Subject: Ceiling-mounted SCARA robot for our assembly cells

We build closed bench cells for small-part assembly and sell them from our catalogue to laboratories and small electronics shops. We need a four-axis SCARA robot that hangs from the cell's frame and leaves the bench free. We expect to build 400 a year.

It must reach 350 mm from its main axis and work everywhere in that circle, including the middle. Stroke is 150 mm. Payload is 3 kg at most and usually 1 kg, with its centre up to 50 mm below the tool end. With 1 kg, both swinging joints should reach 600°/s within 0.25 s. The tool should lift at 1.3 m/s, turn a full turn each way, and return to a point within ±0.02 mm.

The frame has two crossbars, 80 mm deep and 300 mm apart inside. Their undersides have M8 threads on 340 x 160 mm and 6 mm dowel holes on 340 x 124 mm. There is 280 mm of height above the undersides. Nothing may swing beyond 450 mm from the main axis, or hang lower than 670 mm under the bars with the tool raised. Two people lift the robot in, so 30 kg is the limit.

Our grippers clamp on a 16 mm h7 round end with two flats, 14 mm across. They need two 6 mm air lines and eight signals near the tool. No line may hang outside the robot, where it could catch. Our separate controller runs on 200 to 230 V single phase, 1 kVA, and drives 200 V servo motors. The robot must know its position after a power cut. The cells stand in dry rooms, and IP20 is enough.

We have our own machine shop, sheet-metal shop and assembly hall. Regular suppliers do castings, mouldings, extrusions, grinding, gears, plating, painting and printed parts.

# The design

## What the swing does to a 3 kg load

The hardest case is the arm stretched out, tool down, both joints at speed. I plan for 672°/s (11.7 rad/s) at J1 and 708°/s (12.4 rad/s) at J2, which leaves room over the 600°/s asked.

- Acceleration at the tool: 0.175 × 11.7² + 0.175 × 24.1² = 126 m/s².
- Side force: 377 N with 3 kg, 126 N with 1 kg.

This side force, not the weight of 29 N, governs the shaft, the joint bearings and the arms.

## Reaching the middle of the circle

| Question | Chosen | Alternative | Why it loses |
|---|---|---|---|
| Links | 175 + 175 mm, arm 2 passing under arm 1 | 200 + 150 mm | Leaves a dead circle of 50 mm radius |
| Main reducers | Hollow strain wave, 30:1 | Planetary with 1 arcmin play | 0.00029 rad × 350 mm = 0.10 mm at the tool |
| Main motors | Beside the axis, by belt | On the axis | Fills the hole that the lines need |
| Lift and turn | One shaft with a screw nut and a spline nut | Screw and slide carrying a turning head | The turning motor rides up and down with the load |
| Arms | Extruded | Sand cast | Seats need machining either way; the extrusion brings straight, even walls and screw slots |

At its top stop the shaft stands 207 mm above arm 2, inside a cover 245 mm high. A column under the elbow lowers arm 2 until that cover passes 13.5 mm below arm 1, or 9 mm below its screw heads. The J2 motor hangs in a pod under arm 1. The cover is stepped to pass under the pod, and its riser clears the pod's corners by 4 mm.

## The two swinging joints

**Torque.** Belts of 20 to 32 teeth and the reducers, 31:1 with the flexspline held, give 1.6 × 31 = 49.6:1.

- J1, 400 W: 1.27 N m × 49.6 × 0.7 = 44 N m rated, limited to 100 N m peak.
- J2, 200 W: 0.64 × 49.6 × 0.7 = 22 N m rated, limited to 50 N m peak.

For the need, I place the estimated masses at the far end of their links. J1 then sees 8.4 × 0.35² + 8.4 × 0.175² + 1 × 0.35² = 1.41 kg m². Its spinning drive parts add an estimated 0.65 kg m², so at 100 N m it reaches 600°/s in 2.06 × 10.5 / 100 = 0.22 s. J2 sees 9.4 × 0.175² = 0.29 kg m², plus about 0.22 for its drive, and takes about 0.1 s at 50 N m. If both start at once with the arm stretched, J1 takes (2.06 + 9.4 × 0.35 × 0.175) × 10.5 / 100 = 0.28 s. But about 2.4 kg of the 9.4 (column, flange, output ring and circular spline) sits on J2's own axis, which takes off 2.4 × (0.35² − 0.175² + 0.35 × 0.175) = 0.37 kg m² and leaves 0.24 s. The rest of arm 2 is still to be placed piece by piece.

**Tilt.** Each reducer's crossed roller bearing carries everything below it. The load's centre is 769 mm below J1's rollers and 599 mm below J2's, so 3 kg alone gives 290 and 226 N m. With the arms, the solid shaft and braking I estimate 530 and 375 N m. That is at full speed, which the controller doesn't allow with 3 kg lowered: at 59% the load's own part falls to 290 × 0.59² = 101 and 226 × 0.59² = 79 N m. J1's size 32 unit allows 580. A stock size 25 unit at J2 allows about 258, so J2's is ordered with larger rollers on a 94 mm circle, for 400 N m.

**Arms.** Both are 130 × 80 mm. Arm 1 carries the rest of the robot, so it has a 14 mm top wall and 7 mm sides; arm 2 has 8 and 4 mm.

## The shaft sets the speed limit

The grippers fix the shaft at 16 mm, and it is solid. An 11 mm bore would leave a section modulus of about 280 mm³ at the ball tracks; without it there are 280 + π × 11⁴ / 512 = 370 mm³. I allow 100 MPa for long life, or 37 N m, where the bore would leave 28 N m. Lowered, the shaft stands 200 mm out of its nut, and the load's centre is 250 mm away:

- 3 kg at full speed: 377 × 0.25 = 94 N m, or 255 MPa.
- 1 kg at full speed: 126 × 0.25 = 31 N m.

With the shaft's own mass and braking, both exceed the limit, so the controller must reduce speed by load and stroke. My estimates for shaft raised, half down and down are 100, 100 and 95% with 1 kg, and 95, 70 and 59% with 3 kg.

With the bore, 1 kg fully down would allow only 85%, or 571°/s at J1. The solid core's hanging 0.15 kg adds 0.15 × 0.1 / 0.25 = 6% to the bending, so the limit is about 85 × √(37 / (28 × 1.06)) = 95%, or 0.95 × 672 = 638°/s. Acceleration falls with the square of that, so J1 alone takes 0.216 / 0.95² = 0.24 s there. With J2 at once it takes 0.238 / 0.95² = 0.26 s, which is too long; arm 2's true inertia must decide whether it stays so.

**Lift.** A 100 W motor gives 0.32 × 40/42 × 2π/0.016 × 0.9 = 108 N, and 320 N at peak. The load and shaft weigh about 36 N. Reaching 1.3 m/s in half the stroke takes 1.3² / 0.15 = 11.3 m/s², at which the peak can move (320 − 36) / 11.3 = 25 kg; load, shaft and spinning parts count as an estimated 13 kg. Only this axis can fall, and its motor has a brake. J4's motor has none, so with the power off the load could still turn the shaft down the screw, with 36 × 0.016 / 2π = 0.09 N m. Whether friction in J4's drive holds that is to be tested; as a hand may be below, J4's motor must have a brake too, on the wires of J3's, as the power connector has no pole left. That need is missed until the column has room for it. A urethane bumper meets each nut 3 mm beyond the stroke, and a circlip stops the shaft dropping if the upper collar slips.

**Turn.** A 50 W motor drives the spline nut through two belts, 10:1, for 1.5 N m rated and 4.5 N m peak. A 3 kg disc of 80 mm diameter has 0.0024 kg m², so the peak gives it about 1,900 rad/s², less what the drive's own parts take. The screw nut must follow this turn, or the shaft would climb.

## Lines inside turning joints

A pipe held by arm 1 passes through each hollow input shaft and keeps the lines off it. J1's 25 mm bore takes a 24 mm bundle. The lines twist between ties 330 mm apart at J1 and 270 mm at J2. At 225° that is 680 and 830°/m, so I use loose fine-stranded cores in greased sleeves.

Two looms meet at plugs under arm 1's top lid, so a belt can be changed without cutting a line. Air unions and a signal socket sit above grommets under the elbow. They must move to the bottom cover's side walls, beside the shaft. Under its floor the raised shaft shows only 48 mm, and a gripper may take 29 mm of that. Three lithium cells back up the absolute encoders, and are changed with the controller on and the drives off.

## Making 400 a year

| Pieces | Material | Process and what it asks |
|---|---|---|
| Mounting plate, motor mounts, countershaft holder, origin block | 6061 | Milled; pockets open to the cutter |
| Joint housings, neck, output ring, column flange, stop collars | 6061 | Turned; any bearing seat in one chucking with its pilot |
| Arms, column, nose covers | 6063 | Extruded, sawn, milled; constant section |
| Pod, shaft cover, arm 1's top lid, elbow plate, lead guards and stays, base side covers, arm tail covers | 5052, 1.2 mm | Laser-cut, bent where needed, then riveted, welded or screwed |
| Bottom cover | 5052, 1.2 mm | Laser-cut, bent, riveted, painted black |
| Base end walls, lid, cleats and panels, belt partition, line brackets, bearing cap | DC01 steel, 2 mm | Laser-cut, bent where needed, zinc plated; takes clinch nuts |
| Input shafts | 42CrMo4 | Turned, hardened under the seals, ground |
| Countershaft | 303 stainless | Turned |
| Cable pipes | 304 tube | Cut and faced |
| Pipe guides and locating rings | Acetal | Turned |
| Battery board | FR4 | Etched and assembled |

Motors, reducers, screw spline, belts, pulleys, bearings, seals and connectors are bought.

## Building and servicing it

Each reducer is greased and closed between its housing and output as a unit. J1 goes onto the plate, then come arm 1 with J2, the column and arm 2. The lower loom is drawn up through J2 before arm 2 closes the column; the upper loom comes down through J1 from the base. Covers go on last.

All motor mounts have slots to tension their belts. New grease enters at a nipple above each reducer and pushes the old out at a drain below.

## Check against the request

| Target | Verdict |
|---|---|
| 350 mm reach, whole circle | Met, from 175 − 175 = 0 to 175 + 175 = 350 mm, with 225° each way at both joints; arm 2 folds under arm 1 |
| 150 mm stroke | Met, plus 3 mm to each stop |
| 3 kg payload | Met only with the controller's speed limits |
| 600°/s with 1 kg | Met; with the shaft fully down 638°/s at J1 and 673°/s at J2. At 600°/s it bears 0.175 × (10.5² + 20.9²) × (0.25 + 0.31 × 0.1) = 27 N m of 37, before braking |
| Within 0.25 s | J1 0.22 s calculated, shaft raised or half down, and 0.24 s fully down; with both joints at once 0.24 s by the sum, to be tested, and **missed** fully down, 0.26 s |
| Lift 1.3 m/s | Met, 5,625 rpm × 16 mm = 1.5 m/s |
| Full turn each way | Met, two turns |
| ±0.02 mm | To be tested |
| Swing within 450 mm | Met, 406 mm |
| 280 mm above, 670 mm below | Met, 233 and 600 mm |
| 30 kg | Specified at 27 kg, by the piece estimate; about 27.2 kg with J4's brake; to be weighed |
| Frame, tool end, two air lines, eight signals | Met, with holes on 340 × 160 and 340 × 124 mm, a base 256 mm long between the bars and a 16 mm end 14 mm across its flats, except **missed** for "near the tool"; the outlets are 201 mm from the shaft |
| No line outside | Met for the robot's own lines; **missed for the gripper's**, which run under arm 2 from the elbow |
| 1 kVA controller | Motors total 750 W, but J1 alone gives 100 × 10.5 = 1,050 W at the end of its start. Not shown until the controller's short-time rating is known; to be tested together |
| Position after power cut | Met while the cells last, 3 × 2 Ah / 0.1 mA = 60,000 hours without power |
| IP20 | To be tested |

These weak spots remain:

- J2's 400 N m bearing rating is scaled from a larger unit, and the supplier must confirm it.
- Lifting and turning together runs the screw nut at 6,150 rpm of 6,200, so a high-speed unit is essential.
- The turning belts leave an estimated 0.07° of play at the tool.
- Per 100 N sideways, the arm lets the lowered tool move an estimated 0.21 mm, and the shaft bends by about 100 × 200³ / (3 × 206,000 × 2,960) = 0.4 mm more; with a bore it would be 0.6 mm.
- The looms are wear parts; how long they bear the twist is to be tested.

The model that follows has neither J4's brake nor the outlets beside the shaft yet. They and all three steps below hold up its release:

1. Find room in the column for J4's brake and its wires, and in the bottom cover for the outlets. A brake like J3's is 36 mm long; raising the lines' tie by as much twists them 225 / 0.234 = 960°/m at J2, to be tested.
2. Work out arm 2's inertia piece by piece.
3. Ask the buyer: may the gripper's lines hang free from the new outlets? A shaft 14 mm across its flats can't pass two 6 mm lines. And what peak power can the controller give, and for how long?

design.py (build123d, millimetres) builds the pieces and their assembly, and ends with product, the parts list, where each made piece names the folder of its shop programs. Its other words: bodies: what moves as one, the first standing still; joins: how the copies of a body hold; joints: a tree, each at 0 in the pose drawn; stops: copies that meet at the end of a range; couples: gears, screws, belts and cables; cables: drawn only; order: each copy with the way it comes from, and how far; show: about six seconds of the product at work; stands: false if it is held, hung or bolted down; mounted: what a wall, door or bench holds; yearly: how many are made in a year; spec: the ratings, loads, sizes and flows of such a product; drives: what moves each axis; tools: tool points with their payload; unit: two parts of one bought reducer or screw. Part 1 of 4:

FILE: design.py
"""Ceiling-mounted SCARA robot: reach 350 mm, stroke 150 mm, payload 3 kg."""
import math
from functools import cache
from typing import NamedTuple

from build123d import *


# ---------------------------------------------------------------- axes and pose
LINK = 175
J1_POSE, J2_POSE, J4_POSE = 6, 21, -45  # degrees from each joint's zero
ARM_SWING, TOOL_SWING = 225, 720  # each way
STROKE, OVERRUN, J3_POSE = 150, 3, 55  # the bumpers lie OVERRUN beyond each end of the stroke; the shaft stands J3_POSE below its top stop
J3_DROP = STROKE + 2 * OVERRUN - J3_POSE  # and so far above its bottom stop
PLATE_Z = 636  # underside of the mounting plate above the shaft's tip

# ---------------------------------------------------------------- shop sizes
UP, DOWN = (0, 0, 1), (0, 0, -1)
STANDING = (Align.CENTER, Align.CENTER, Align.MIN)
HANGING = (Align.CENTER, Align.CENTER, Align.MAX)
PITCH = {3: 0.5, 4: 0.7, 5: 0.8, 6: 1, 8: 1.25}
CLEAR = {3: 3.4, 4: 4.5, 5: 5.5, 6: 6.6, 8: 9}
COUNTERBORE = {4: (8, 4.5), 5: (9, 5.5), 6: (11, 6.5)}
PLAY = 0.04  # comes off every spigot
LEAD_IN = 0.5
JIG_TIP = 0.3  # the point of a 118 degree drill, in diameters
SKIN, SKIN_R = 1.2, 1.2  # aluminium covers: thickness, inside bend radius
SHEET, SHEET_R = 2, 1  # steel brackets: thickness, inside bend radius
SLOT_TRAVEL = 3  # of each motor mount, to tension its belt
DOWEL, DOWEL_L, DOWEL_TIGHT, DOWEL_SLIP = 4, 12, 3.98, 4.03
RIVET_HOLE, RIVET_PASS = 3.1, 3.5  # in the far sheet, and under the head
SPRING_WASHER, PLAIN_WASHER = 1, 0.8
CAP_HEAD = {3: (5.5, 2.5), 4: (7, 3), 5: (8.5, 4), 6: (10, 5), 8: (13, 6)}  # diameter, key
CLINCH_HOLE, CLINCH_BODY = {3: 4.2, 4: 5.4}, {3: (6.3, 1.5), 4: (7.9, 2)}  # self-clinching nuts; diameter, height


class Holes(NamedTuple):
    """A pattern of like holes: their mouths, the way that face looks, and how they are made."""
    name: str
    at: list
    out: tuple
    kind: str  # drill, ream, tap or slot
    d: float
    depth: float
    blind: bool = False
    sink: tuple = ()  # counterbore (diameter, depth), or countersink (diameter,)
    tip: float = 0.18  # the drill's point, in diameters


def nut_holes(name, at, out, m, t=SHEET):
    """For clinch nuts in the back of a sheet."""
    return Holes(name, at, out, "drill", CLINCH_HOLE[m], t)


def on(z, points):
    return [(x, y, z) for x, y in points]


def grid(xs, ys):
    return [(x, y) for x in xs for y in ys]


def shifted(points, x):
    return [(x + u, v) for u, v in points]


def both(size, middle=0):
    return (middle - size, middle + size)


def around(r, angles, x=0):
    return [(x + r * math.cos(math.radians(a)), r * math.sin(math.radians(a))) for a in angles]


def circle(pcd, count, start=0, x=0):
    return around(pcd / 2, [start + k * 360 / count for k in range(count)], x)


def radial(name, d, angle, z, kind, size, depth):
    """A blind hole in the rim of a ring of diameter d."""
    return Holes(name, on(z, around(d / 2, [angle])), (*around(1, [angle])[0], 0), kind, size, depth, True, tip=JIG_TIP)


def rect(x0, x1, y0, y1, r=0):
    return [(x0, y0, r), (x1, y0, r), (x1, y1, r), (x0, y1, r)]


def octagon(a, b, cut_x, cut_y=None, r=0):
    """Half sizes a and b, with the corners cut off."""
    cut_y = cut_y or cut_x
    quarter = [(a, b - cut_y), (a - cut_x, b)]
    half = quarter + [(-x, y) for x, y in quarter[::-1]]
    return [(x, y, r) for x, y in half + [(-x, -y) for x, y in half]]


def mirrored(half):
    """An outline from its half above the x axis."""
    return half + [(c[0], -c[1], *c[2:]) for c in half[::-1]]


def outline(corners):
    """A sketch through corners (x, y) or (x, y, radius)."""
    if sum(a[0] * b[1] - b[0] * a[1] for a, b in zip(corners, corners[1:] + corners[:1])) < 0:
        corners = corners[::-1]
    with BuildSketch() as sketch:
        Polygon(*[c[:2] for c in corners], align=None)
        for r in sorted({c[2] for c in corners if len(c) > 2 and c[2]}):
            fillet([sketch.vertices().sort_by_distance((c[0], c[1], 0))[0] for c in corners if len(c) > 2 and c[2] == r], r)
    return sketch.sketch


def slab(corners, z0, z1, mode=Mode.ADD, plane=Plane.XY):
    extrude(plane.offset(z0) * outline(corners), amount=z1 - z0, mode=mode)


def disc(d, z0, z1, at=((0, 0),), mode=Mode.ADD):
    with Locations(*on(z0, at)):
        Cylinder(d / 2, z1 - z0, align=STANDING, mode=mode)


def chamfered(profile):
    """A turned section, (diameter, z) or (diameter, z, chamfer), as plain (radius, z) points."""
    profile = [p for p, before in zip(profile, profile[-1:] + profile) if p != before]
    points, plain = [Vector(p[0] / 2, p[1]) for p in profile], []
    for k, p in enumerate(profile):
        sides = (points[k - 1], points[(k + 1) % len(points)])
        plain += [points[k] + (q - points[k]).normalized() * p[2] for q in sides] if len(p) > 2 else [points[k]]
    return [(p.X, p.Y) for p in plain]


def turned(profile, mode=Mode.ADD):
    revolve(Plane.XZ * outline(chamfered(profile)), Axis.Z, mode=mode)


def strip(path, t, r):
    """The section of a bent strip whose metal lies left of the path; a third number is that bend's own radius."""
    points = [Vector(p[0], p[1]) for p in path]
    ways = [(b - a).normalized() for a, b in zip(points, points[1:])]
    near, far = [], []
    for k, p in enumerate(points):
        a, b = ways[max(k - 1, 0)], ways[min(k, len(ways) - 1)]
        q = p + Vector(-a.Y - b.Y, a.X + b.X) * (t / (1 + a.dot(b)))
        inner, turn = path[k][2] if len(path[k]) > 2 else r, a.cross(b).Z
        radii = (0, 0) if abs(turn) < 1e-9 else (inner + t, inner) if turn > 0 else (inner, inner + t)
        near.append((p.X, p.Y, radii[0]))
        far.append((q.X, q.Y, radii[1]))
    return near + far[::-1]


def edge_plane(a, b, z=0):
    """The plane across the edge a to b: x outward (to its right), y up."""
    way = (Vector(*b) - Vector(*a)).normalized()
    return Plane((*b, z), x_dir=(way.Y, -way.X, 0), z_dir=-way)


def flange(a, b, z, path, t, r):
    slab(strip(path, t, r), 0, math.dist(a, b), plane=edge_plane(a, b, z))


def tap_drill(h):
    """Diameter and depth of the hole that is drilled first."""
    if h.kind == "tap":
        return h.d - PITCH[h.d], h.depth + 2.5 * PITCH[h.d]
    return (h.d - 0.2, h.depth + 1) if h.kind == "ream" else (h.d, h.depth)


def pierce(*patterns):
    for h in patterns:
        mouths = [Plane(p, z_dir=h.out) for p in h.at]
        if h.kind == "slot":
            extrude([m.location * f for m in mouths for f in slot_face(h.d).faces()], amount=-h.depth, mode=Mode.SUBTRACT)
            continue
        core, deep = tap_drill(h)
        mouth = [(h.d, 0)] if not h.sink else [(h.sink[0], 0), (h.d, (h.d - h.sink[0]) / 2)] if len(h.sink) == 1 else [(h.sink[0], 0), (h.sink[0], -h.sink[1]), (h.d, -h.sink[1])]
        pilot = [(core, -h.depth), (core, -deep)] if h.kind != "drill" else []
        floor = pilot + [(0, -deep - h.tip * core)] if h.blind else [(0, -h.depth)]
        section = outline(chamfered([(0, 0), *mouth, (h.d, -h.depth), *floor]))
        cutter = Solid.revolve((Plane.XZ * section).face(), 360, Axis.Z)
        with Locations(*mouths):
            add(cutter, mode=Mode.SUBTRACT)


def slot_face(width):
    with BuildSketch() as slot:
        SlotCenterToCenter(SLOT_TRAVEL, width)
    return slot.sketch


def bore_through(d, x, z0, z1, lead_in):
    """A piloting bore with a lead-in at the end that is named by its z."""
    with Locations((x, 0, 0)):
        disc(d, z0, z1, mode=Mode.SUBTRACT)
    with Locations(Plane((x, 0, lead_in), z_dir=UP if lead_in == z1 else DOWN)):
        Cone(d / 2, d / 2 + LEAD_IN, LEAD_IN, align=HANGING, mode=Mode.SUBTRACT)


# ---------------------------------------------------------------- belts and pulleys
GT = {  # belts for positioning, by pitch: land below and back above the pitch line, groove diameter and depth; the grooves are plain arcs
    3: dict(land=0.38, back=0.9, groove=1.9, deep=1.14),
    5: dict(land=0.57, back=1.3, groove=3.2, deep=1.93),
}
TOOTH_PLAY = 0.01  # on each flank


class Belt(NamedTuple):
    """The driven pulley lies at the origin, the driver along +x."""
    pitch: int
    width: int
    length: int
    driven: int
    driver: int

    def radii(self):
        return [n * self.pitch / (2 * math.pi) for n in (self.driven, self.driver)]

    def span(self):
        (r1, r2), c = self.radii(), self.length / 3
        for _ in range(20):
            a = math.asin((r1 - r2) / c)
            c = (self.length - r1 * (math.pi + 2 * a) - r2 * (math.pi - 2 * a)) / (2 * math.cos(a))
        return c

    def point(self, s, h):
        """The point s along the loop and h outside the pitch line."""
        (r1, r2), c = self.radii(), self.span()
        a = math.asin((r1 - r2) / c)
        run, wrap = c * math.cos(a), r2 * (math.pi - 2 * a)
        if s < run:
            return (r1 + h) * math.sin(a) + s * math.cos(a), (r1 + h) * math.cos(a) - s * math.sin(a)
        if s < run + wrap:
            t = math.pi / 2 - a - (s - run) / r2
            return c + (r2 + h) * math.cos(t), (r2 + h) * math.sin(t)
        if s < 2 * run + wrap:
            s -= run + wrap
            return c + (r2 + h) * math.sin(a) - s * math.cos(a), -(r2 + h) * math.cos(a) - s * math.sin(a)
        t = a - math.pi / 2 - (s - 2 * run - wrap) / r1
        return (r1 + h) * math.cos(t), (r1 + h) * math.sin(t)

    def phases(self):
        """The angle of one groove of each pulley."""
        teeth = [self.point((k + 0.5) * self.pitch, 0) for k in range(self.length // self.pitch)]
        (x1, y1), (x2, y2) = min(teeth), max(teeth)
        return math.degrees(math.atan2(y1, x1)), math.degrees(math.atan2(y2, x2 - self.span()))


J1_BELT = Belt(5, 15, 310, 32, 20)
J2_BELT = Belt(5, 15, 340, 32, 20)
J3_BELT = Belt(3, 9, 279, 40, 42)
J4_MOTOR_BELT = Belt(3, 9, 300, 60, 18)
J4_SPLINE_BELT = Belt(3, 9, 300, 72, 24)


def tip_diameter(pitch, teeth):
    return round(teeth * pitch / math.pi - 2 * GT[pitch]["land"], 2)


def cut_teeth(pitch, teeth, phase, z0, z1):
    form = GT[pitch]
    disc(form["groove"], z0, z1, circle(tip_diameter(pitch, teeth) - 2 * form["deep"] + form["groove"], teeth, phase), Mode.SUBTRACT)


# ---------------------------------------------------------------- J1 and J2 gearing
class Gear(NamedTuple):
    """A hat-type strain wave reducer and its input shaft; z = 0 is the reducer's seat, and it hangs below."""
    size: int
    od: float
    ring: float  # depth of the outer ring
    depth: float  # to the output face
    pilot: float
    cup: float  # flexspline
    outer_pcd: float
    outer_m: int
    inner_pcd: float
    wave_w: float
    wave_pcd: float
    wave_m: int
    o_rings: tuple  # bores: seat, output
    journal: float
    flange_d: float
    flange_t: float
    bore: float
    seal_entry: float  # where a lip seal's lead-in begins, by DIN 3760
    pulley_seat: float
    pulley_z: float
    circlip: tuple  # thickness, groove diameter
    pipe: tuple  # diameter, wall


# Both reducers are ordered with cam bores that take the input shafts, and J1's with twelve M4 on 105 where the catalogue has M5 on 99.
# The column gives the load a long lever on J2, so that unit is ordered with an oversize crossed roller bearing: size 32's rollers on a 94 mm circle, in a 118 mm ring.
J1 = Gear(32, 142, 27, 42, 114, 81, 132, 5, 105, 14, 52, 4, (120, 91), 40, 60, 5, 31, 36.5, 36, 17, (1.5, 38.5), (28, 1.5))
J2 = Gear(25, 118, 22, 34, 94, 63, 110, 4, 84, 11, 41, 3, (92, 67), 30, 48, 4, 24, 27, 28, 20, (1.5, 28.8), (22, 1))
RACEWAY = 8  # across the corners of the rollers' section, in both
GEAR_RATIO = 31  # 30 to 1 with the flexspline held; the belts bring it to 49.6
GEAR_SCREWS, INNER_M, FLEX_FLANGE = 12, 4, 3
BEARING_W, BEARING_RISE = 7, 12  # 6808 and 6806: width, outside less bore
JOURNAL_GRIP, SEAT_PLAY = 0.01, 0.01  # inner rings are pressed on k5 journals, outer rings slide in H7 seats
SHIM = 0.5  # under the lower bearing, chosen for 0.05 of end play
SEAL_W, SEAL_RISE, SEAL_ROOM = 5, 10, 6
TRACK_STEP, TRACK_STEP_L = 0.2, 0.5  # the seals' tracks lie so far under the journals' diameter, as seal makers allow, and the inner rings pass them freely
LOW_TRACK_L, SEAL_LEAD = 4.5, 25  # the lower track runs 1.6 past its lip; degrees of every cone that a lip goes over
CLIP_ROOM = 2
PULLEY_HUB, PULLEY_HUB_L, PULLEY_FACE = 45, 9, 17  # the hub lies under the teeth's roots, so that the hob runs through
FLAT = 0.5  # depth of the flats under set screws
GREASE_M, GREASE_THREAD, GREASE_WAY, GREASE_RISER = 6, 7.5, 3, 4  # a nipple above each reducer, a drain plug below it
ORIGIN_PIN, MARK = 4, (3, 0.3)  # H7 holes for the pins that set each joint's zero; index marks: diameter, depth


def bearing_stack(g, z, way, shim=0):
    """The stepped bore for a ball bearing and, beyond it, a lip seal, from z on."""
    bearing, seal, step = g.journal + BEARING_RISE + SEAT_PLAY, g.journal + SEAL_RISE, z + way * (BEARING_W + shim)
    return [(bearing, z, LEAD_IN), (bearing, step), (seal, step, 0.2), (seal, step + way * SEAL_ROOM), (g.journal + 2, step + way * SEAL_ROOM)]


def output_seat(g, seat):
    """From the skirt inward: room for the fixed screws' heads, pilot for the circular spline, room for the circlip, bearing and seal."""
    floor, face = seat - g.ring - g.outer_m - 1, seat - g.depth
    return [(g.od + 2, floor), (g.pilot, floor, LEAD_IN), (g.pilot, face), (g.cup - 1, face), (g.cup - 1, face - CLIP_ROOM), *bearing_stack(g, face - CLIP_ROOM, -1, SHIM)]


def grease_port(name, d, angle, z, r, face):
    """A thread in a ring's rim, and the two drillings that lead from it to the face that the grease lies on, at the radius r."""
    riser = Holes(f"{name} riser", on(face, around(r, [angle])), UP if face > z else DOWN, "drill", GREASE_RISER, abs(face - z) + GREASE_RISER / 2, True, tip=JIG_TIP)
    return [radial(name, d, angle, z, "tap", GREASE_M, GREASE_THREAD), radial(f"{name} passage", d, angle, z, "drill", GREASE_WAY, d / 2 - r), riser]


def index_mark(d, angle, z):
    return radial("index mark", d, angle, z, "drill", *MARK)


def outer_holes(g):
    return Holes("reducer screws", on(-g.ring, circle(g.outer_pcd, GEAR_SCREWS, 15)), DOWN, "drill", CLEAR[g.outer_m], g.ring)


def reducer_threads(g, seat, top):
    return Holes("reducer screws", on(top, circle(g.outer_pcd, GEAR_SCREWS, 15)), UP, "tap", g.outer_m, top - seat)


def wave_top(g):
    return 1 - g.depth + g.wave_w


def seal_cone(small, large):
    """The length of a lead-in between two diameters."""
    return round((large - small) / 2 / math.tan(math.radians(SEAL_LEAD)), 1)


def input_shaft_ends(g):
    """The ground outlines above and below the flange, downward: pulley seat, lead-in, track and journal; journal, track and lead-in."""
    seat, journal, track = g.pulley_seat - 0.02, g.journal + JOURNAL_GRIP, g.journal - TRACK_STEP
    top, tip, low = g.pulley_z + PULLEY_HUB_L + PULLEY_FACE, seat - 2 * LEAD_IN, -g.depth - CLIP_ROOM - BEARING_W
    upper = [(tip, top), (seat, top - seal_cone(tip, seat)), (seat, g.pulley_z), (track, g.pulley_z - seal_cone(seat, track)), (track, BEARING_W + TRACK_STEP_L), (journal, BEARING_W), (journal, 0)]
    lower = [(journal, wave_top(g)), (journal, low), (track, low - TRACK_STEP_L), (track, low - LOW_TRACK_L), (g.seal_entry, low - LOW_TRACK_L - seal_cone(g.seal_entry, track))]
    return upper, lower


def circlip_groove(g):
    return -g.depth - CLIP_ROOM, -g.depth - CLIP_ROOM + g.circlip[0] + 0.1


def input_shaft_profile(g, upper, lower):
    collar, web = g.journal + 4, wave_top(g) + g.flange_t
    return [(g.bore, upper[0][1], 0.3), *upper, (collar, 0), (collar, web), (g.flange_d, web, LEAD_IN), (g.flange_d, wave_top(g), LEAD_IN), *lower, (g.bore, lower[-1][1], 0.3)]


def wave_holes(g):
    return Holes("wave generator screws", on(wave_top(g) + g.flange_t, circle(g.wave_pcd, 4, 45)), UP, "drill", CLEAR[g.wave_m], g.flange_t)


def input_shaft(g):
    with BuildPart() as shaft:
        turned(input_shaft_profile(g, *input_shaft_ends(g)))
        turned([(d, z) for d, z, _ in rect(g.circlip[1], g.flange_d, *circlip_groove(g))], Mode.SUBTRACT)
        pierce(wave_holes(g))
        with Locations((0, 0, g.pulley_z)):
            with PolarLocations(g.pulley_seat / 2 - FLAT + 2, 2, angular_range=180):  # flats for the set screws
                Box(4, 20, PULLEY_HUB_L + PULLEY_FACE, align=STANDING, mode=Mode.SUBTRACT)
    return shaft.part


def set_screw_holes(g):
    wall = (PULLEY_HUB - g.pulley_seat) / 2 + 0.5
    return [Holes("set screw", [(x * PULLEY_HUB / 2, y * PULLEY_HUB / 2, PULLEY_HUB_L / 2)], (x, y, 0), "tap", 4, wall) for x, y in ((1, 0), (0, 1))]


def make_j1_input_shaft():
    return input_shaft(J1)


def make_j2_input_shaft():
    return input_shaft(J2)


# ---------------------------------------------------------------- servo motors
class Motor(NamedTuple):
    """z = 0 is the flange's face; the shaft points to -z."""
    side: float
    pcd: float
    m: int
    pilot: float
    flange_t: float
    shaft: float
    shaft_l: float
    plug: float  # how far the plugs stand out
    stator: float  # length with the flange
    brake: float
    encoder: float


J1_MOTOR = Motor(60, 70, 5, 50, 8, 14, 30, 16, 82, 0, 28)
J2_MOTOR = J1_MOTOR._replace(stator=52, encoder=26)
J3_MOTOR = Motor(40, 46, 4, 30, 6, 8, 25, 12, 58, 36, 24)
J4_MOTOR = J3_MOTOR._replace(stator=42, brake=0)
PLUG, POWER_PLUG_Z = 14, 29
BIG_ROOF, SMALL_ROOF = 8, 6  # thickness of the mounts under the motors' flanges
BIG_PULLEY_Z = 26.5  # from the motor's face to the middle of its belt


def motor_holes(motor, z, out, depth):
    return Holes("motor screws", on(z, circle(motor.pcd, 4, 45)), out, "tap", motor.m, depth)


def plug_places(motor):
    """Side (+y or -y) and height of each plug."""
    places = {"power": (1, POWER_PLUG_Z), "encoder": (-1, motor.stator + motor.brake + motor.encoder / 2)}
    return {**places, "brake": (1, motor.stator + motor.brake / 2)} if motor.brake else places


# ---------------------------------------------------------------- mounting plate and J1; z = 0 is the plate's underside
PLATE_L, PLATE_W, PLATE_T, PLATE_CUT = 360, 180, 16, 5
BOLT_X, BOLT_Y, LOCATE_Y = 170, 80, 62
RECESS_DEPTH, RECESS_PLAY, PLATE_BORE = 10, 0.2, 66
J1_FLANGE_D, J1_FLANGE_T, J1_RING_D, J1_RING_Z = 174, 11, 152, -22.5
RUNNING_GAP = 1
J1_SEAT, J1_WEB, J1_BOSS_D, J1_BOSS_Z = 0, 9.5, 62, 15.5
J1_NIPPLE, GREASE_GUN_HOLE = around(52, [-60]), 18  # in the base
GUIDE_PCD = 80  # of the posts under the cable pipe's guide
J1_BOLT_R = 81
J1_BOLTS = around(J1_BOLT_R, [end + a for end in (0, 180) for a in (-42, -14, 14, 42)])
J1_DOWEL = [(-J1_BOLT_R, 0)]
NECK_STEP_Z, NECK_FLANGE_D, NECK_FLANGE_Z, NECK_D, NECK_Z = -35.5, 144, -50.5, 92, -81.5
NECK_SPIGOT, NECK_SPIGOT_L, NECK_ROOM, NECK_FLOOR, NECK_PCD = 60, 4, 54, -72, 74
NECK_BOLTS, NECK_DOWEL = circle(NECK_PCD, 6, 30), [(NECK_PCD / 2, 0)]
J1_RING_HUB, J1_RING_PCD = 34, 43  # locating ring of the cable pipe
BLOCK_T, BLOCK_W, BLOCK_SCREW_Y, BLOCK_ANGLE = 9, 24, 7, 7

BOX_X0, BOX_X1, BOX_HALF, BOX_H, BOX_R = -130, 98, 83, 230, 8  # base box above the ceiling
BOX_MID = (BOX_X0 + BOX_X1) / 2
FOOT_SCREW_OUT, FOOT_SCREW_Y = 8, (-75, 0, 75)
BRIDGE_SCREWS = grid((-121, -81), both(60))
CLEAT_SCREW_Y = 70
EARTH_SCREW = (-121, -18)
ARM1_EARTH, ARM2_EARTH = around(NECK_PCD / 2, [120])[0], (20, -40)  # under the neck and the column

PLATE_OUTLINE = octagon(PLATE_L / 2, PLATE_W / 2, PLATE_CUT)
CEILING_HOLES = Holes("ceiling bolts", on(0, grid(both(BOLT_X), both(BOLT_Y))), DOWN, "drill", CLEAR[8], PLATE_T)
PLATE_HOLES = [
    CEILING_HOLES,
    Holes("ceiling dowels", on(0, grid(both(BOLT_X), both(LOCATE_Y))), DOWN, "ream", 6, PLATE_T),
    Holes("lifting eyes", on(0, grid(both(BOLT_X), [0])), DOWN, "tap", 8, PLATE_T),
    Holes("housing, box, bridge and earth screws", on(0, [*J1_BOLTS, *grid((BOX_X0 - FOOT_SCREW_OUT, BOX_X1 + FOOT_SCREW_OUT), FOOT_SCREW_Y), *BRIDGE_SCREWS, EARTH_SCREW, (-151, BOLT_Y)]), DOWN, "tap", 4, PLATE_T),
    Holes("cleat screws and guide posts", on(RECESS_DEPTH, grid([BOX_MID], both(CLEAT_SCREW_Y)) + circle(GUIDE_PCD, 3)), DOWN, "tap", 4, PLATE_T - RECESS_DEPTH),
    Holes("way to the grease nipple", on(RECESS_DEPTH, J1_NIPPLE), DOWN, "drill", GREASE_GUN_HOLE, PLATE_T - RECESS_DEPTH),
    Holes("housing dowel", on(0, J1_DOWEL), DOWN, "ream", DOWEL_TIGHT, DOWEL_L / 2, True),
]


def make_mounting_plate():
    with BuildPart() as plate:
        slab(PLATE_OUTLINE, 0, PLATE_T)
        bore_through(J1_RING_D, 0, 0, RECESS_DEPTH, 0)
        disc(PLATE_BORE, RECESS_DEPTH, PLATE_T, mode=Mode.SUBTRACT)
        pierce(*PLATE_HOLES)
    return plate.part


J1_HOUSING = [(J1.journal + 2, J1_BOSS_Z, LEAD_IN), (J1_BOSS_D, J1_BOSS_Z, 1), (J1_BOSS_D, J1_WEB), (J1_RING_D - RECESS_PLAY, J1_WEB, 1), (J1_RING_D - RECESS_PLAY, 0),
              (J1_FLANGE_D, 0, LEAD_IN), (J1_FLANGE_D, -J1_FLANGE_T, LEAD_IN), (J1_RING_D, -J1_FLANGE_T), (J1_RING_D, J1_RING_Z, LEAD_IN),
              (J1.od, J1_RING_Z, LEAD_IN), (J1.od, J1_SEAT), *bearing_stack(J1, J1_SEAT, 1)]
J1_FLANGE_HOLES = Holes("flange screws", on(-J1_FLANGE_T, J1_BOLTS), DOWN, "drill", CLEAR[4], J1_FLANGE_T)
J1_GREASE_INLET = Holes("grease nipple", on(J1_WEB, J1_NIPPLE), UP, "tap", GREASE_M, J1_WEB - J1_SEAT)
J1_HOUSING_MARK = index_mark(J1_RING_D, -90, J1_RING_Z + 4.5)
J1_HOUSING_HOLES = [J1_FLANGE_HOLES, reducer_threads(J1, J1_SEAT, J1_WEB), J1_GREASE_INLET,
                    Holes("origin pin", on(0, around(J1_BOLT_R, [BLOCK_ANGLE])), UP, "ream", ORIGIN_PIN, J1_FLANGE_T),
                    Holes("dowel", on(0, J1_DOWEL), UP, "ream", DOWEL_SLIP, J1_FLANGE_T),
                    Holes("jacking threads", on(0, circle(2 * J1_BOLT_R, 2, 48)), UP, "tap", 4, J1_FLANGE_T)]


def make_j1_housing():
    with BuildPart() as housing:
        turned(J1_HOUSING)
        pierce(*J1_HOUSING_HOLES, J1_HOUSING_MARK)
    return housing.part


NECK_TOP, J1_FACE = J1_RING_Z - RUNNING_GAP, J1_SEAT - J1.depth
J1_NECK = [(J1_RING_D, NECK_TOP, LEAD_IN), (J1.od + 2, NECK_TOP, LEAD_IN), *output_seat(J1, J1_SEAT),
           (J1.journal + 2, J1_FACE - 19), (J1_RING_HUB, J1_FACE - 19), (J1_RING_HUB, NECK_FLOOR, LEAD_IN), (NECK_ROOM, NECK_FLOOR), (NECK_ROOM, NECK_Z - NECK_SPIGOT_L, 1),
           (NECK_SPIGOT - PLAY, NECK_Z - NECK_SPIGOT_L, LEAD_IN), (NECK_SPIGOT - PLAY, NECK_Z), (NECK_D, NECK_Z, LEAD_IN), (NECK_D, NECK_FLANGE_Z),
           (NECK_FLANGE_D, NECK_FLANGE_Z, LEAD_IN), (NECK_FLANGE_D, NECK_STEP_Z), (J1_RING_D, NECK_STEP_Z, LEAD_IN)]
NECK_FLANGE_HOLES = Holes("circular spline screws", on(NECK_FLANGE_Z, circle(J1.inner_pcd, GEAR_SCREWS)), DOWN, "drill", CLEAR[INNER_M], J1_FACE - NECK_FLANGE_Z)
NECK_HOLES = [Holes("arm screws", on(NECK_Z, NECK_BOLTS), DOWN, "tap", 6, 14, True),
              Holes("arm dowel", on(NECK_Z, NECK_DOWEL), DOWN, "ream", DOWEL_TIGHT, DOWEL_L / 2, True),
              Holes("locating ring screws", on(NECK_FLOOR, circle(J1_RING_PCD, 3)), DOWN, "tap", 3, 6.5, True),
              Holes("holding fixture's clocking pin", on(NECK_FLANGE_Z, around(63, [-50])), DOWN, "drill", 6, 10, True),
              Holes("holding fixture's drive pin", on(NECK_FLANGE_Z, around(63, [0])), DOWN, "drill", 9, 10, True)]
NECK_JACKING = Holes("jacking threads", on(NECK_FLANGE_Z, circle(J1.inner_pcd, 2, 45)), DOWN, "tap", 4, J1_FACE - NECK_FLANGE_Z)
J1_DRAIN, NECK_MARK = grease_port("grease drain", NECK_D, 105, -58, 33, J1_FACE - CLIP_ROOM), index_mark(J1_RING_D, 90, NECK_TOP - 4.5)


def turned_by(point, angle):
    c, s = math.cos(math.radians(angle)), math.sin(math.radians(angle))
    return (point[0] * c - point[1] * s, point[0] * s + point[1] * c, *point[2:])


BLOCK_H, BLOCK_Z = NECK_TOP - NECK_STEP_Z, (NECK_TOP + NECK_STEP_Z) / 2
BLOCK_OUTLINE = rect(J1_RING_D / 2 - 2, J1_RING_D / 2 + BLOCK_T, *both(BLOCK_W / 2), 1)
BLOCK_HOLES = Holes("block screws", [(J1_RING_D / 2 + BLOCK_T, y, 0) for y in both(BLOCK_SCREW_Y)], (1, 0, 0), "drill", CLEAR[3], BLOCK_T + 1, sink=(6, BLOCK_T - 4))
BLOCK_PIN_HOLE = Holes("origin pin", [(J1_BOLT_R, 0, BLOCK_H / 2)], UP, "ream", ORIGIN_PIN, BLOCK_H)
NECK_SIDE_HOLES = Holes("block screws", [turned_by((J1_RING_D / 2, y, BLOCK_Z), BLOCK_ANGLE) for y in both(BLOCK_SCREW_Y)], turned_by((1, 0, 0), BLOCK_ANGLE), "tap", 3, 5)


def make_j1_neck():
    with BuildPart() as neck:
        turned(J1_NECK)
        pierce(NECK_FLANGE_HOLES, *NECK_HOLES, NECK_JACKING, NECK_SIDE_HOLES, *J1_DRAIN, NECK_MARK)
    return neck.part


def make_origin_block():
    """With J1 at zero, a pin goes up through it into the fixed flange; z = 0 is its middle."""
    with BuildPart() as block:
        slab(BLOCK_OUTLINE, *both(BLOCK_H / 2))
        disc(J1_RING_D, -BLOCK_H, BLOCK_H, mode=Mode.SUBTRACT)
        pierce(BLOCK_HOLES, BLOCK_PIN_HOLE)
    return block.part


# ---------------------------------------------------------------- cable pipes
PIPE_GRIP = 0.08  # interference in the acetal rings; each pipe is knurled there, so that it holds when warm
J1_PIPE_L, J2_PIPE_L = 123, 110  # each ends 1 short of its guide's shoulder
J2_RING_HUB, J2_RING_PCD = 28, 40


class Ring(NamedTuple):
    """A pipe's locating ring: z = 0 is the face that seats, the flange lies above it, hub and pipe below."""
    pipe: tuple
    hub: float
    hub_l: float
    pcd: float
    flange_t: float
    stop: float  # where the pipe ends

    def profile(self):
        bore, seat = self.pipe[0] - 2 * self.pipe[1], self.pipe[0] - PIPE_GRIP
        return [(bore, self.flange_t, 1.5), (self.pcd + 8, self.flange_t, LEAD_IN), (self.pcd + 8, 0), (self.hub - 0.2, 0), (self.hub - 0.2, -self.hub_l, LEAD_IN),
                (seat, -self.hub_l, LEAD_IN), (seat, self.stop), (bore, self.stop)]

    def holes(self):
        return Holes("ring screws", on(self.flange_t, circle(self.pcd, 3)), UP, "drill", CLEAR[3], self.flange_t)


J1_RING = Ring(J1.pipe, J1_RING_HUB, 10, J1_RING_PCD, 3, 0)
J2_RING = Ring(J2.pipe, J2_RING_HUB, 4, J2_RING_PCD, 4, 2)


def locating_ring(ring):
    with BuildPart() as part:
        turned(ring.profile())
        pierce(ring.holes())
    return part.part


def pipe_profile(size, length):
    return [(size[0], 0, LEAD_IN), (size[0], -length, 0.2), (size[0] - 2 * size[1], -length, 0.3), (size[0] - 2 * size[1], 0, 0.2)]


def cable_pipe(size, length):
    with BuildPart() as pipe:
        turned(pipe_profile(size, length))
    return pipe.part


GUIDE_PLAY, BELL_R = 0.3, 6


class Guide(NamedTuple):
    """The bearing for a pipe's far end, with a bell mouth that keeps the harness off the pipe's edge; the pipe enters at z = 0."""
    pipe: tuple
    flange_d: float
    flange_t: float
    hub: float
    seat_l: float

    def mouth(self):
        """Its bore, a little under the pipe's, and its height."""
        return self.pipe[0] - 2 * self.pipe[1] - 0.2, self.seat_l + BELL_R + 0.5

    def profile(self, *chamfer):
        (bore, top), seat = self.mouth(), self.pipe[0] + GUIDE_PLAY
        return [(bore, top, *chamfer), (self.hub, top, LEAD_IN), (self.hub, self.flange_t), (self.flange_d, self.flange_t, 0.3), (self.flange_d, 0, 0.3),
                (seat, 0, 1), (seat, self.seat_l), (bore, self.seat_l)]


J1_GUIDE = Guide(J1.pipe, GUIDE_PCD + 10, 4, 44, 6)
J2_GUIDE = Guide(J2.pipe, 49.8, 2.9, 37.8, 6.4)
J1_GUIDE_HOLES = Holes("post screws", on(J1_GUIDE.flange_t, circle(GUIDE_PCD, 3)), UP, "drill", CLEAR[4], J1_GUIDE.flange_t)


def pipe_guide(guide, *patterns):
    with BuildPart() as part:
        turned(guide.profile())
        fillet(part.edges().filter_by(GeomType.CIRCLE).group_by(Axis.Z)[-1].sort_by(SortBy.RADIUS)[0], BELL_R)
        pierce(*patterns)
    return part.part


def make_j1_pipe_guide():
    """Stands on three posts over the input pulley."""
    return pipe_guide(J1_GUIDE, J1_GUIDE_HOLES)


def make_j2_pipe_guide():
    """Lies in the column flange, under the output ring's spigot."""
    return pipe_guide(J2_GUIDE)


def make_j1_locating_ring():
    return locating_ring(J1_RING)


def make_j2_locating_ring():
    return locating_ring(J2_RING)


def make_j1_cable_pipe():
    return cable_pipe(J1.pipe, J1_PIPE_L)


def make_j2_cable_pipe():
    return cable_pipe(J2.pipe, J2_PIPE_L)


# ---------------------------------------------------------------- base box; z = 0 is the plate's top
J1_MOTOR_X, BRIDGE_H = -J1_BELT.span(), 45
BRIDGE_X, BRIDGE_IN, BRIDGE_OUT, BRIDGE_HALF, BRIDGE_FOOT = (-36.5, 33), 44, 52, 68, 8
BRIDGE_SLOTS = Holes("foot slots", on(BRIDGE_FOOT, [(x - J1_MOTOR_X, y) for x, y in BRIDGE_SCREWS]), UP, "slot", CLEAR[4], BRIDGE_FOOT)
BRIDGE_HOLES = motor_holes(J1_MOTOR, BRIDGE_H, UP, BIG_ROOF)


def make_j1_motor_bridge():
    with BuildPart() as bridge:
        slab(rect(*BRIDGE_X, *both(BRIDGE_HALF)), 0, BRIDGE_FOOT)
        slab(rect(*BRIDGE_X, *both(BRIDGE_OUT)), BRIDGE_FOOT, BRIDGE_H)
        slab(rect(*BRIDGE_X, *both(BRIDGE_IN)), 0, BRIDGE_H - BIG_ROOF, Mode.SUBTRACT)
        bore_through(J1_MOTOR.pilot, 0, BRIDGE_H - BIG_ROOF, BRIDGE_H, BRIDGE_H)
        pierce(BRIDGE_SLOTS, BRIDGE_HOLES)
    return bridge.part


BOX_FLAT = BOX_HALF - SHEET - SHEET_R  # half width between the side bends
BOX_SCREW_IN, BOX_SCREW_Z, LID_SCREW_IN, LID_SCREW_Y = 11, (14, 111, 208), 20, 60
PANEL_HALF, PANEL_Z, PANEL_RIM = 70, (100, 216), 6
WINDOW_HALF, WINDOW_Z = 57, (108, 210)
PANEL_SCREWS = grid(both(PANEL_HALF - PANEL_RIM), (PANEL_Z[0] + PANEL_RIM, PANEL_Z[1] - PANEL_RIM))
HANGER_SCREWS = grid([BOX_MID], (-50, -8))
END_WALL_FOOT = Holes("foot screws", on(SHEET, grid([-FOOT_SCREW_OUT], FOOT_SCREW_Y)), UP, "drill", CLEAR[4], SHEET)
END_WALL_NUTS = [*[nut_holes("side cover screws", [(BOX_SCREW_IN, s * BOX_HALF, z) for z in BOX_SCREW_Z], (0, s, 0), 4) for s in (-1, 1)],
                 nut_holes("lid screws", on(BOX_H - SHEET, grid([LID_SCREW_IN], both(LID_SCREW_Y))), UP, 4),
                 nut_holes("panel screws", [(0, y, z) for y, z in PANEL_SCREWS], (-1, 0, 0), 4)]


BOARD_L, BOARD_W, BOARD_T, BOARD_Z, BOARD_RIM, STANDOFF_L = 104, 40, 1.6, 80, 4.5, 10
BOARD_SCREWS = grid(both(BOARD_L / 2 - BOARD_RIM), both(BOARD_W / 2 - BOARD_RIM))
STANDOFF_HOLES = Holes("clinch standoffs", [(0, y, BOARD_Z + z) for y, z in BOARD_SCREWS], (-1, 0, 0), "drill", 4.2, SHEET)


def make_base_end_wall():
    """x = 0 is its outer face; the rear one carries the battery board under its window."""
    top = BOX_H - 2 * SHEET
    with BuildPart() as wall:
        slab(strip([(-14, 0), (SHEET, 0), (SHEET, top, BOX_R), (36, top)], SHEET, SHEET_R), *both(BOX_FLAT), plane=Plane.XZ)
        slab(strip([(18, BOX_HALF), (0, BOX_HALF), (0, -BOX_HALF), (18, -BOX_HALF)], SHEET, SHEET_R), 6, PANEL_Z[1])
        slab(rect(*both(WINDOW_HALF), *WINDOW_Z, 5), 0, SHEET, Mode.SUBTRACT, Plane.YZ)
        pierce(END_WALL_FOOT, *END_WALL_NUTS, STANDOFF_HOLES)
    return wall.part


LID_HOLES = Holes("lid screws", on(BOX_H, grid((BOX_X0 + LID_SCREW_IN, BOX_X1 - LID_SCREW_IN), both(LID_SCREW_Y))), UP, "drill", CLEAR[4], SHEET)
HANGER_HOLES = Holes("hanger screws", on(BOX_H, HANGER_SCREWS), UP, "drill", CLEAR[4], SHEET)
LID_NUTS = [nut_holes("side cover screw", [(BOX_MID, s * BOX_HALF, BOX_SCREW_Z[-1])], (0, s, 0), 4) for s in (-1, 1)]


def make_base_lid():
    skirt, inset = BOX_SCREW_Z[-1] - 8, BOX_R + SHEET
    with BuildPart() as lid:
        slab(rect(BOX_X0 + inset, BOX_X1 - inset, *both(BOX_FLAT), 3), BOX_H - SHEET, BOX_H)
        slab(strip([(BOX_HALF, skirt), (BOX_HALF, BOX_H), (-BOX_HALF, BOX_H), (-BOX_HALF, skirt)], SHEET, SHEET_R), *both(60, BOX_MID), plane=Plane.YZ)
        pierce(LID_HOLES, HANGER_HOLES, *LID_NUTS)
    return lid.part


SIDE_HALF = (BOX_X1 - BOX_X0) / 2
SIDE_COVER_HOLES = Holes("cover screws", on(SKIN, grid(both(SIDE_HALF - BOX_SCREW_IN), BOX_SCREW_Z) + grid([0], BOX_SCREW_Z[::2])), UP, "drill", CLEAR[4], SKIN)


def make_base_side_cover():
    top, r = BOX_H - SHEET, BOX_R + SHEET
    with BuildPart() as cover:
        slab([(-SIDE_HALF, 0.5, 1), (SIDE_HALF, 0.5, 1), (SIDE_HALF, top, r), (-SIDE_HALF, top, r)], 0, SKIN)
        pierce(SIDE_COVER_HOLES)
    return cover.part


CLEAT_HOLE = Holes("foot screw", [(0, CLEAT_SCREW_Y, SHEET)], UP, "drill", CLEAR[4], SHEET)
CLEAT_NUT = nut_holes("side cover screw", [(0, BOX_HALF, BOX_SCREW_Z[0])], (0, 1, 0), 4)


def make_base_cleat():
    with BuildPart() as cleat:
        slab(strip([(CLEAT_SCREW_Y - 7, 0), (BOX_HALF, 0), (BOX_HALF, BOX_SCREW_Z[0] + 8)], SHEET, SHEET_R), -15, 15, plane=Plane.YZ)
        pierce(CLEAT_HOLE, CLEAT_NUT)
    return cleat.part


# Both panels lie flat here: x across the box, y up, z = 0 against the end wall.
PANEL_HOLES = Holes("panel screws", on(SHEET, PANEL_SCREWS), UP, "drill", CLEAR[4], SHEET)
SOCKET_AT, SOCKET_SCREWS, SOCKET_CUT = grid(both(36), [178]), grid(both(15), both(27)), (12, 20)
AIR_AT, UNION_D, HAND_SOCKET_D = grid([0], (168, 194)), 14, 12
SOCKET_NUTS = nut_holes("connector screws", on(SHEET, [(x + u, y + v) for x, y in SOCKET_AT for u, v in SOCKET_SCREWS]), UP, 3)


def make_connector_panel():
    with BuildPart() as panel:
        slab(rect(*both(PANEL_HALF), *PANEL_Z, 3), 0, SHEET)
        for x, y in SOCKET_AT:
            slab(rect(*both(SOCKET_CUT[0], x), *both(SOCKET_CUT[1], y), 2), 0, SHEET, Mode.SUBTRACT)
        disc(UNION_D + 0.3, 0, SHEET, AIR_AT, Mode.SUBTRACT)
        pierce(PANEL_HOLES, SOCKET_NUTS)
    return panel.part


BOARD_ENCODER_PLUGS = grid((-28.75, 31.25, -8.75, 11.25), [13])  # J1 to J4
BOARD_SIGNAL_PLUG, BOARD_CELL_PLUGS, BOARD_PLUG_H = (23.75, -12), grid((-10, -20, -30), [-12]), 7
CELL_D, CELL_L, CELL_AXIS, CELL_Z, CELL_PITCH, HOLDER_SCREW_X = 14.3, 50, 9.7, 136, 16, 31
STUD_HOLES = Holes("clinch studs", on(SHEET, grid(both(HOLDER_SCREW_X), [CELL_Z])), UP, "drill", 3, SHEET)
BOARD_HOLES = Holes("board screws", on(BOARD_T, BOARD_SCREWS), UP, "drill", 3.2, BOARD_T)


def make_battery_cover():
    """It carries only the cells, on slack leads; they are changed with the controller on and the drives off, and the encoders stay plugged in."""
    with BuildPart() as cover:
        slab(rect(*both(PANEL_HALF), *PANEL_Z, 3), 0, SHEET)
        pierce(PANEL_HOLES, STUD_HOLES)
    return cover.part


def make_battery_board():
    with BuildPart() as board:
        slab(rect(*both(BOARD_L / 2), *both(BOARD_W / 2)), 0, BOARD_T)
        pierce(BOARD_HOLES)
    return board.part


J1_BUNDLE, J2_BUNDLE = 12, 10  # radii of the harness
HANGER_TIE_Z, TIE_W, TIE_T = 170, 4.8, 1.2
HANGER_NUTS = nut_holes("hanger screws", on(BOX_H - SHEET, HANGER_SCREWS), UP, 4)


def tie_slots(bundle, z, start, plane):
    for side in (-1, 1):
        slab(rect(*both(TIE_T, side * (bundle + TIE_T)), *both(TIE_W / 2 + 0.6, z)), start, start + SHEET, Mode.SUBTRACT, plane)


def make_harness_hanger():
    back, top = J1_BUNDLE + SHEET, BOX_H - SHEET
    with BuildPart() as hanger:
        slab(strip([(back, HANGER_TIE_Z - 15), (back, top), (HANGER_SCREWS[0][1] - 8, top)], SHEET, SHEET_R), -24, 22, plane=Plane.YZ)
        tie_slots(J1_BUNDLE, HANGER_TIE_Z, -back, Plane.XZ)
        pierce(HANGER_NUTS)
    return hanger.part


# ---------------------------------------------------------------- the arms' extrusions; z = 0 is their top
ARM_W, ARM_H, ARM_R = 130, 80, 4
ARM_DECK, ARM_WEB = 8, 4  # both floors and arm 2's top wall, arm 2's side walls
ARM1_DECK, ARM1_WEB = 14, 7  # arm 1's top wall, by which the whole robot hangs, and its side walls
T_SLOT_Z, T_SLOT_MOUTH, T_SLOT_LIP, T_SLOT_W, T_SLOT_DEPTH = -20, 5, 2, 8.5, 5.5
END_SCREW_IN = 4.2
END_SCREWS = grid(both(ARM_W / 2 - END_SCREW_IN), (-END_SCREW_IN, END_SCREW_IN - ARM_H))
FLOOR = ARM_DECK - ARM_H
COVER_HALF, COVER_SCREW_Y = 61, 55.5
NOSE_EAR, NOSE_RISE, NOSE_ROOT, NOSE_FRONT, NOSE_WALL = 2.5, 10, 55, 37, 2.5


def arm_section(deck, web, land=0):
    """Outside and hollow, as (y, z) corners; land is the stock on top and bottom that is faced off."""
    side, inner, flat = ARM_W / 2, ARM_W / 2 - web, ARM_W / 2 - ARM_R - LEAD_IN
    half_slot = [(side, T_SLOT_MOUTH / 2, 0.4), (side - T_SLOT_LIP, T_SLOT_MOUTH / 2, 0.4), (side - T_SLOT_LIP, T_SLOT_W / 2, 0.4), (side - T_SLOT_DEPTH, T_SLOT_W / 2, 0.4)]
    outside = [(side, 0, ARM_R), *[(y, T_SLOT_Z + z, r) for y, z, r in mirrored(half_slot)], (side, -ARM_H, ARM_R)]
    if land:
        outside = [(flat - land, land, 0), (flat, 0, 0), *outside, (flat, -ARM_H, 0), (flat - land, -ARM_H - land, 0)]
    back = inner - T_SLOT_DEPTH + 1
    hollow = [(back, -deck, 2), (back, T_SLOT_Z - 7, 1), (inner, T_SLOT_Z - 11.5, 1), (inner, FLOOR, ARM_DECK - web)]
    return [half + [(-y, z, r) for y, z, r in half[::-1]] for half in (outside, hollow)]


def arm_extrusion(x0, x1, deck, web):
    outside, hollow = arm_section(deck, web)
    slab(outside, x0, x1, plane=Plane.YZ)
    slab(hollow, x0, x1, Mode.SUBTRACT, Plane.YZ)


def end_threads(x0, x1):
    return [Holes("end cover screws", [(x, y, z) for y, z in END_SCREWS], (way, 0, 0), "tap", 4, 10, True) for x, way in ((x0, -1), (x1, 1))]


# End covers lie flat here: x across the arm, y up, z = 0 against the arm's end.
END_OUTLINE = rect(*both(ARM_W / 2), -ARM_H, 0, ARM_R)
NOSE_HALF = [(ARM_W / 2, 0), (ARM_W / 2, NOSE_EAR), (NOSE_ROOT, NOSE_EAR, 1), (NOSE_FRONT, NOSE_RISE, 3)]
NOSE_SECTION = NOSE_HALF + [(-c[0], *c[1:]) for c in NOSE_HALF[::-1]]
NOSE_POCKET = rect(*both(NOSE_FRONT - 1), 4 - ARM_H, -4, 7)
NOSE_HOLES = Holes("cover screws", on(NOSE_EAR, END_SCREWS), UP, "drill", CLEAR[4], NOSE_EAR)
TAIL_HOLES = NOSE_HOLES._replace(at=on(SKIN, END_SCREWS), depth=SKIN)
TOOL_SHELF_Z, GROMMET_X, GROMMET_PITCH = -48, 26, 31
TOOL_BRACKET_SCREWS = grid(both(30), [TOOL_SHELF_Z + 14])
TOOL_BRACKET_HOLES = TAIL_HOLES._replace(name="tool bracket screws", at=on(SKIN, TOOL_BRACKET_SCREWS))


def make_nose_cover():
    with BuildPart() as cover:
        slab(NOSE_SECTION, 0, ARM_H, plane=Plane.XZ)
        slab(END_OUTLINE, 0, NOSE_RISE, Mode.INTERSECT)
        slab(NOSE_POCKET, 0, NOSE_RISE - NOSE_WALL, Mode.SUBTRACT)
        pierce(NOSE_HOLES)
    return cover.part


def make_arm_1_tail_cover():
    with BuildPart() as cover:
        slab(END_OUTLINE, 0, SKIN)
        pierce(TAIL_HOLES)
    return cover.part


def make_arm_2_tail_cover():
    with BuildPart() as cover:
        slab(END_OUTLINE, 0, SKIN)
        pierce(TAIL_HOLES, TOOL_BRACKET_HOLES)
    return cover.part


# ---------------------------------------------------------------- arm 1; x = 0 is the J1 axis
ARM1_X = (-237, 54.5)
TOP_LID_X, TOP_LID_SCREWS = (ARM1_X[0], -119), grid((-227, -126), both(COVER_SCREW_Y))
BAY_X, BAY_HALF, BAY_TAPER_X, BAY_END_HALF, BAY_LAP = -54, 45, -68, 26, 5  # the top window runs on toward the neck, over the junction and its plugs
TONGUE_SCREWS = grid([-80], both(BAY_HALF + BAY_LAP))  # of the lid's tongue, which closes it
POD_LID_X, POD_LID_SCREWS = (-110, ARM1_X[1]), grid((-104.5, 48), both(COVER_SCREW_Y))
J2_MOTOR_X = J2_BELT.span() - LINK
J2_SPIGOT, J2_SPIGOT_L, J2_BOLT_R = 56, 5, 51
J2_BOLTS = around(J2_BOLT_R, [quarter + a for quarter in range(0, 360, 90) for a in (30, 60)])  # between the reducer's, near the arm's walls
J2_DOWEL = [(-J2_BOLT_R, 0)]
MOUNT_L, MOUNT_HALF, EAR_L, EAR_HALF, EAR_T, NOTCH, NOTCH_Y = 30, 36, 19, 50, 6, 11, 42  # J2 motor mount
J2_MOUNT_SCREWS = grid(both(12.5), both(44))
PARTITION_POSTS, POST_L = grid(both(35, -LINK), both(40)), 30
ARM1_TOP_WINDOW = mirrored([(-225, 49.5, 9), (-134, 49.5, 9), (-122, BAY_HALF, 9), (BAY_TAPER_X, BAY_HALF, 12), (BAY_X, BAY_END_HALF, 12)])

ARM1_LOW_WINDOW = mirrored([(-103, MOUNT_HALF + 0.3, 4.5), (J2_MOTOR_X - NOTCH / 2, MOUNT_HALF + 0.3, 1), (J2_MOTOR_X - NOTCH / 2, 48, 4.5), (J2_MOTOR_X + NOTCH / 2, 48, 4.5),
                            (J2_MOTOR_X + NOTCH / 2, MOUNT_HALF + 0.3, 1), (-26, MOUNT_HALF + 0.3, 9)])
ARM1_NECK_HOLES = Holes("neck screws", on(-ARM1_DECK, NECK_BOLTS), DOWN, "drill", CLEAR[6], ARM1_DECK)
ARM1_J2_HOLES = Holes("J2 housing screws", on(FLOOR, shifted(J2_BOLTS, -LINK)), UP, "drill", CLEAR[5], ARM_DECK)
ARM1_TOP_HOLES = [ARM1_NECK_HOLES, Holes("neck dowel", on(0, NECK_DOWEL), UP, "ream", DOWEL_SLIP, ARM1_DECK),
                  Holes("top lid screws", on(0, TOP_LID_SCREWS + TONGUE_SCREWS), UP, "tap", 4, 9.5, True), Holes("earth screw", on(0, [ARM1_EARTH]), UP, "tap", 4, ARM1_DECK)]
ARM1_LOW_HOLES = [ARM1_J2_HOLES, Holes("J2 dowel", on(-ARM_H, shifted(J2_DOWEL, -LINK)), DOWN, "ream", DOWEL_SLIP, ARM_DECK),
                  Holes("ways to the neck and earth screws", on(-ARM_H, [p for p in NECK_BOLTS if p[0] > -1] + [ARM1_EARTH]), DOWN, "drill", COUNTERBORE[6][0], ARM_DECK),
                  Holes("pod lid, motor mount and post screws", on(-ARM_H, [*POD_LID_SCREWS, *shifted(J2_MOUNT_SCREWS, J2_MOTOR_X), *PARTITION_POSTS]), DOWN, "tap", 4, ARM_DECK + 0.2)]


def make_arm_1_body():
    with BuildPart() as arm:
        arm_extrusion(*ARM1_X, ARM1_DECK, ARM1_WEB)
        bore_through(NECK_SPIGOT, 0, -ARM1_DECK, 0, 0)
        bore_through(J2_SPIGOT, -LINK, -ARM_H, FLOOR, -ARM_H)
        slab(ARM1_TOP_WINDOW, -ARM1_DECK, 0, Mode.SUBTRACT)
        slab(ARM1_LOW_WINDOW, -ARM_H, FLOOR, Mode.SUBTRACT)
        pierce(*ARM1_TOP_HOLES, *ARM1_LOW_HOLES, *end_threads(*ARM1_X))
    return arm.part


TOP_LID_HOLES = Holes("lid screws", on(SKIN, TOP_LID_SCREWS + TONGUE_SCREWS), UP, "drill", CLEAR[4], SKIN)


def make_top_lid():
    side = BAY_HALF + 2 * BAY_LAP
    tongue = [(TOP_LID_X[1], side, 2), (BAY_TAPER_X, side, 6), (BAY_X + BAY_LAP, BAY_END_HALF + BAY_LAP, 6)]
    with BuildPart() as lid:
        slab(mirrored([(x, COVER_HALF, 3) for x in TOP_LID_X] + tongue), 0, SKIN)
        pierce(TOP_LID_HOLES)
    return lid.part


J2_MOUNT_OUTLINE = mirrored([(-MOUNT_L, MOUNT_HALF, 5), (-EAR_L, MOUNT_HALF, 4.5), (-EAR_L, EAR_HALF, 3), (-NOTCH / 2, EAR_HALF, 1), (-NOTCH / 2, MOUNT_HALF, 4.5),
                             (NOTCH / 2, MOUNT_HALF, 4.5), (NOTCH / 2, EAR_HALF, 1), (EAR_L, EAR_HALF, 3), (EAR_L, MOUNT_HALF, 4.5), (MOUNT_L, MOUNT_HALF, 5)])
J2_MOUNT_SLOTS = Holes("ear slots", on(-EAR_T, J2_MOUNT_SCREWS), DOWN, "slot", CLEAR[4], EAR_T)
J2_MOUNT_HOLES = motor_holes(J2_MOTOR, 0, DOWN, BIG_ROOF)


def make_j2_motor_mount():
    """z = 0 is the motor's face and the arm's underside"""
    with BuildPart() as mount:
        slab(J2_MOUNT_OUTLINE, -EAR_T, BIG_ROOF)
        slab(rect(*both(MOUNT_L), *both(J2_MOTOR.side / 2 + 0.5)), -EAR_T, 0, Mode.SUBTRACT)
        for side in (-1, 1):
            slab(rect(*both(MOUNT_L), side * MOUNT_HALF, side * EAR_HALF), 0, BIG_ROOF, Mode.SUBTRACT)
        bore_through(J2_MOTOR.pilot, 0, 0, BIG_ROOF, 0)
        pierce(J2_MOUNT_SLOTS, J2_MOUNT_HOLES)
    return mount.part


PARTITION_X, PARTITION_HALF, PARTITION_Z = (-218, -38), 52, FLOOR + POST_L
PARTITION_HOLES = Holes("post screws", on(SHEET, PARTITION_POSTS), UP, "drill", CLEAR[4], SHEET)
NECK_TIE_X, JUNCTION_X, JUNCTION_SCREW_Y = -44, -93, 30
LEAD_WAYS, LEAD_WAY = grid([-121], both(35)), 16  # for the J2 motor's leads
PARTITION_NUTS = nut_holes("locating ring and junction screws", on(SHEET, circle(J2_RING_PCD, 3, 60, -LINK) + grid([JUNCTION_X], both(JUNCTION_SCREW_Y))), UP, 3)
ACROSS = Plane((0, 0, 0), x_dir=(0, 1, 0), z_dir=UP)


def make_belt_partition():
    with BuildPart() as partition:
        slab(strip([(-PARTITION_HALF, 12), (-PARTITION_HALF, 0), (PARTITION_HALF, 0), (PARTITION_HALF, 12)], SHEET, SHEET_R), *PARTITION_X, plane=Plane.YZ)
        disc(J2_RING_HUB, 0, SHEET, [(-LINK, 0)], Mode.SUBTRACT)
        disc(LEAD_WAY, 0, SHEET, LEAD_WAYS, Mode.SUBTRACT)
        tie_slots(J1_BUNDLE, -NECK_TIE_X, 0, ACROSS)
        pierce(PARTITION_HOLES, PARTITION_NUTS)
    return partition.part


BUNDLE_Z, SADDLE_X, SADDLE_HALF, SADDLE_FOOT = -18.5, PARTITION_POSTS[-1][0], 19, 47  # the harness in arm 1
ARM_TIE_X, NECK_TIE_Z = -143, PARTITION_Z + SHEET + J1_BUNDLE
SADDLE_HOLES = PARTITION_HOLES._replace(at=on(2 * SHEET, PARTITION_POSTS[2:]))


def make_harness_saddle():
    """Stands on the partition, under two of its screws."""
    top = BUNDLE_Z - J2_BUNDLE - SHEET - PARTITION_Z
    half = [(SADDLE_HALF, top), (SADDLE_HALF + top - SHEET, SHEET), (SADDLE_FOOT, SHEET)]
    with BuildPart() as saddle:
        slab(strip([(-y, z) for y, z in half[::-1]] + half, SHEET, SHEET_R), ARM_TIE_X - 6, SADDLE_X + 6, plane=Plane.YZ)
        tie_slots(J2_BUNDLE, -ARM_TIE_X, top, ACROSS)
        pierce(SADDLE_HOLES)
    return saddle.part


# ---------------------------------------------------------------- J2 motor pod; z = 0 is arm 1's underside
POD_X, POD_HALF, POD_DEPTH, POD_REAR_HALF, POD_REAR_ANGLE = (-103, -35), 55, 89, 34, 30
CORNER_CUT, CORNER_LEG, CORNER_RIVET = 10, 24, 17  # corner pieces of the riveted covers, from the walls' inner corner
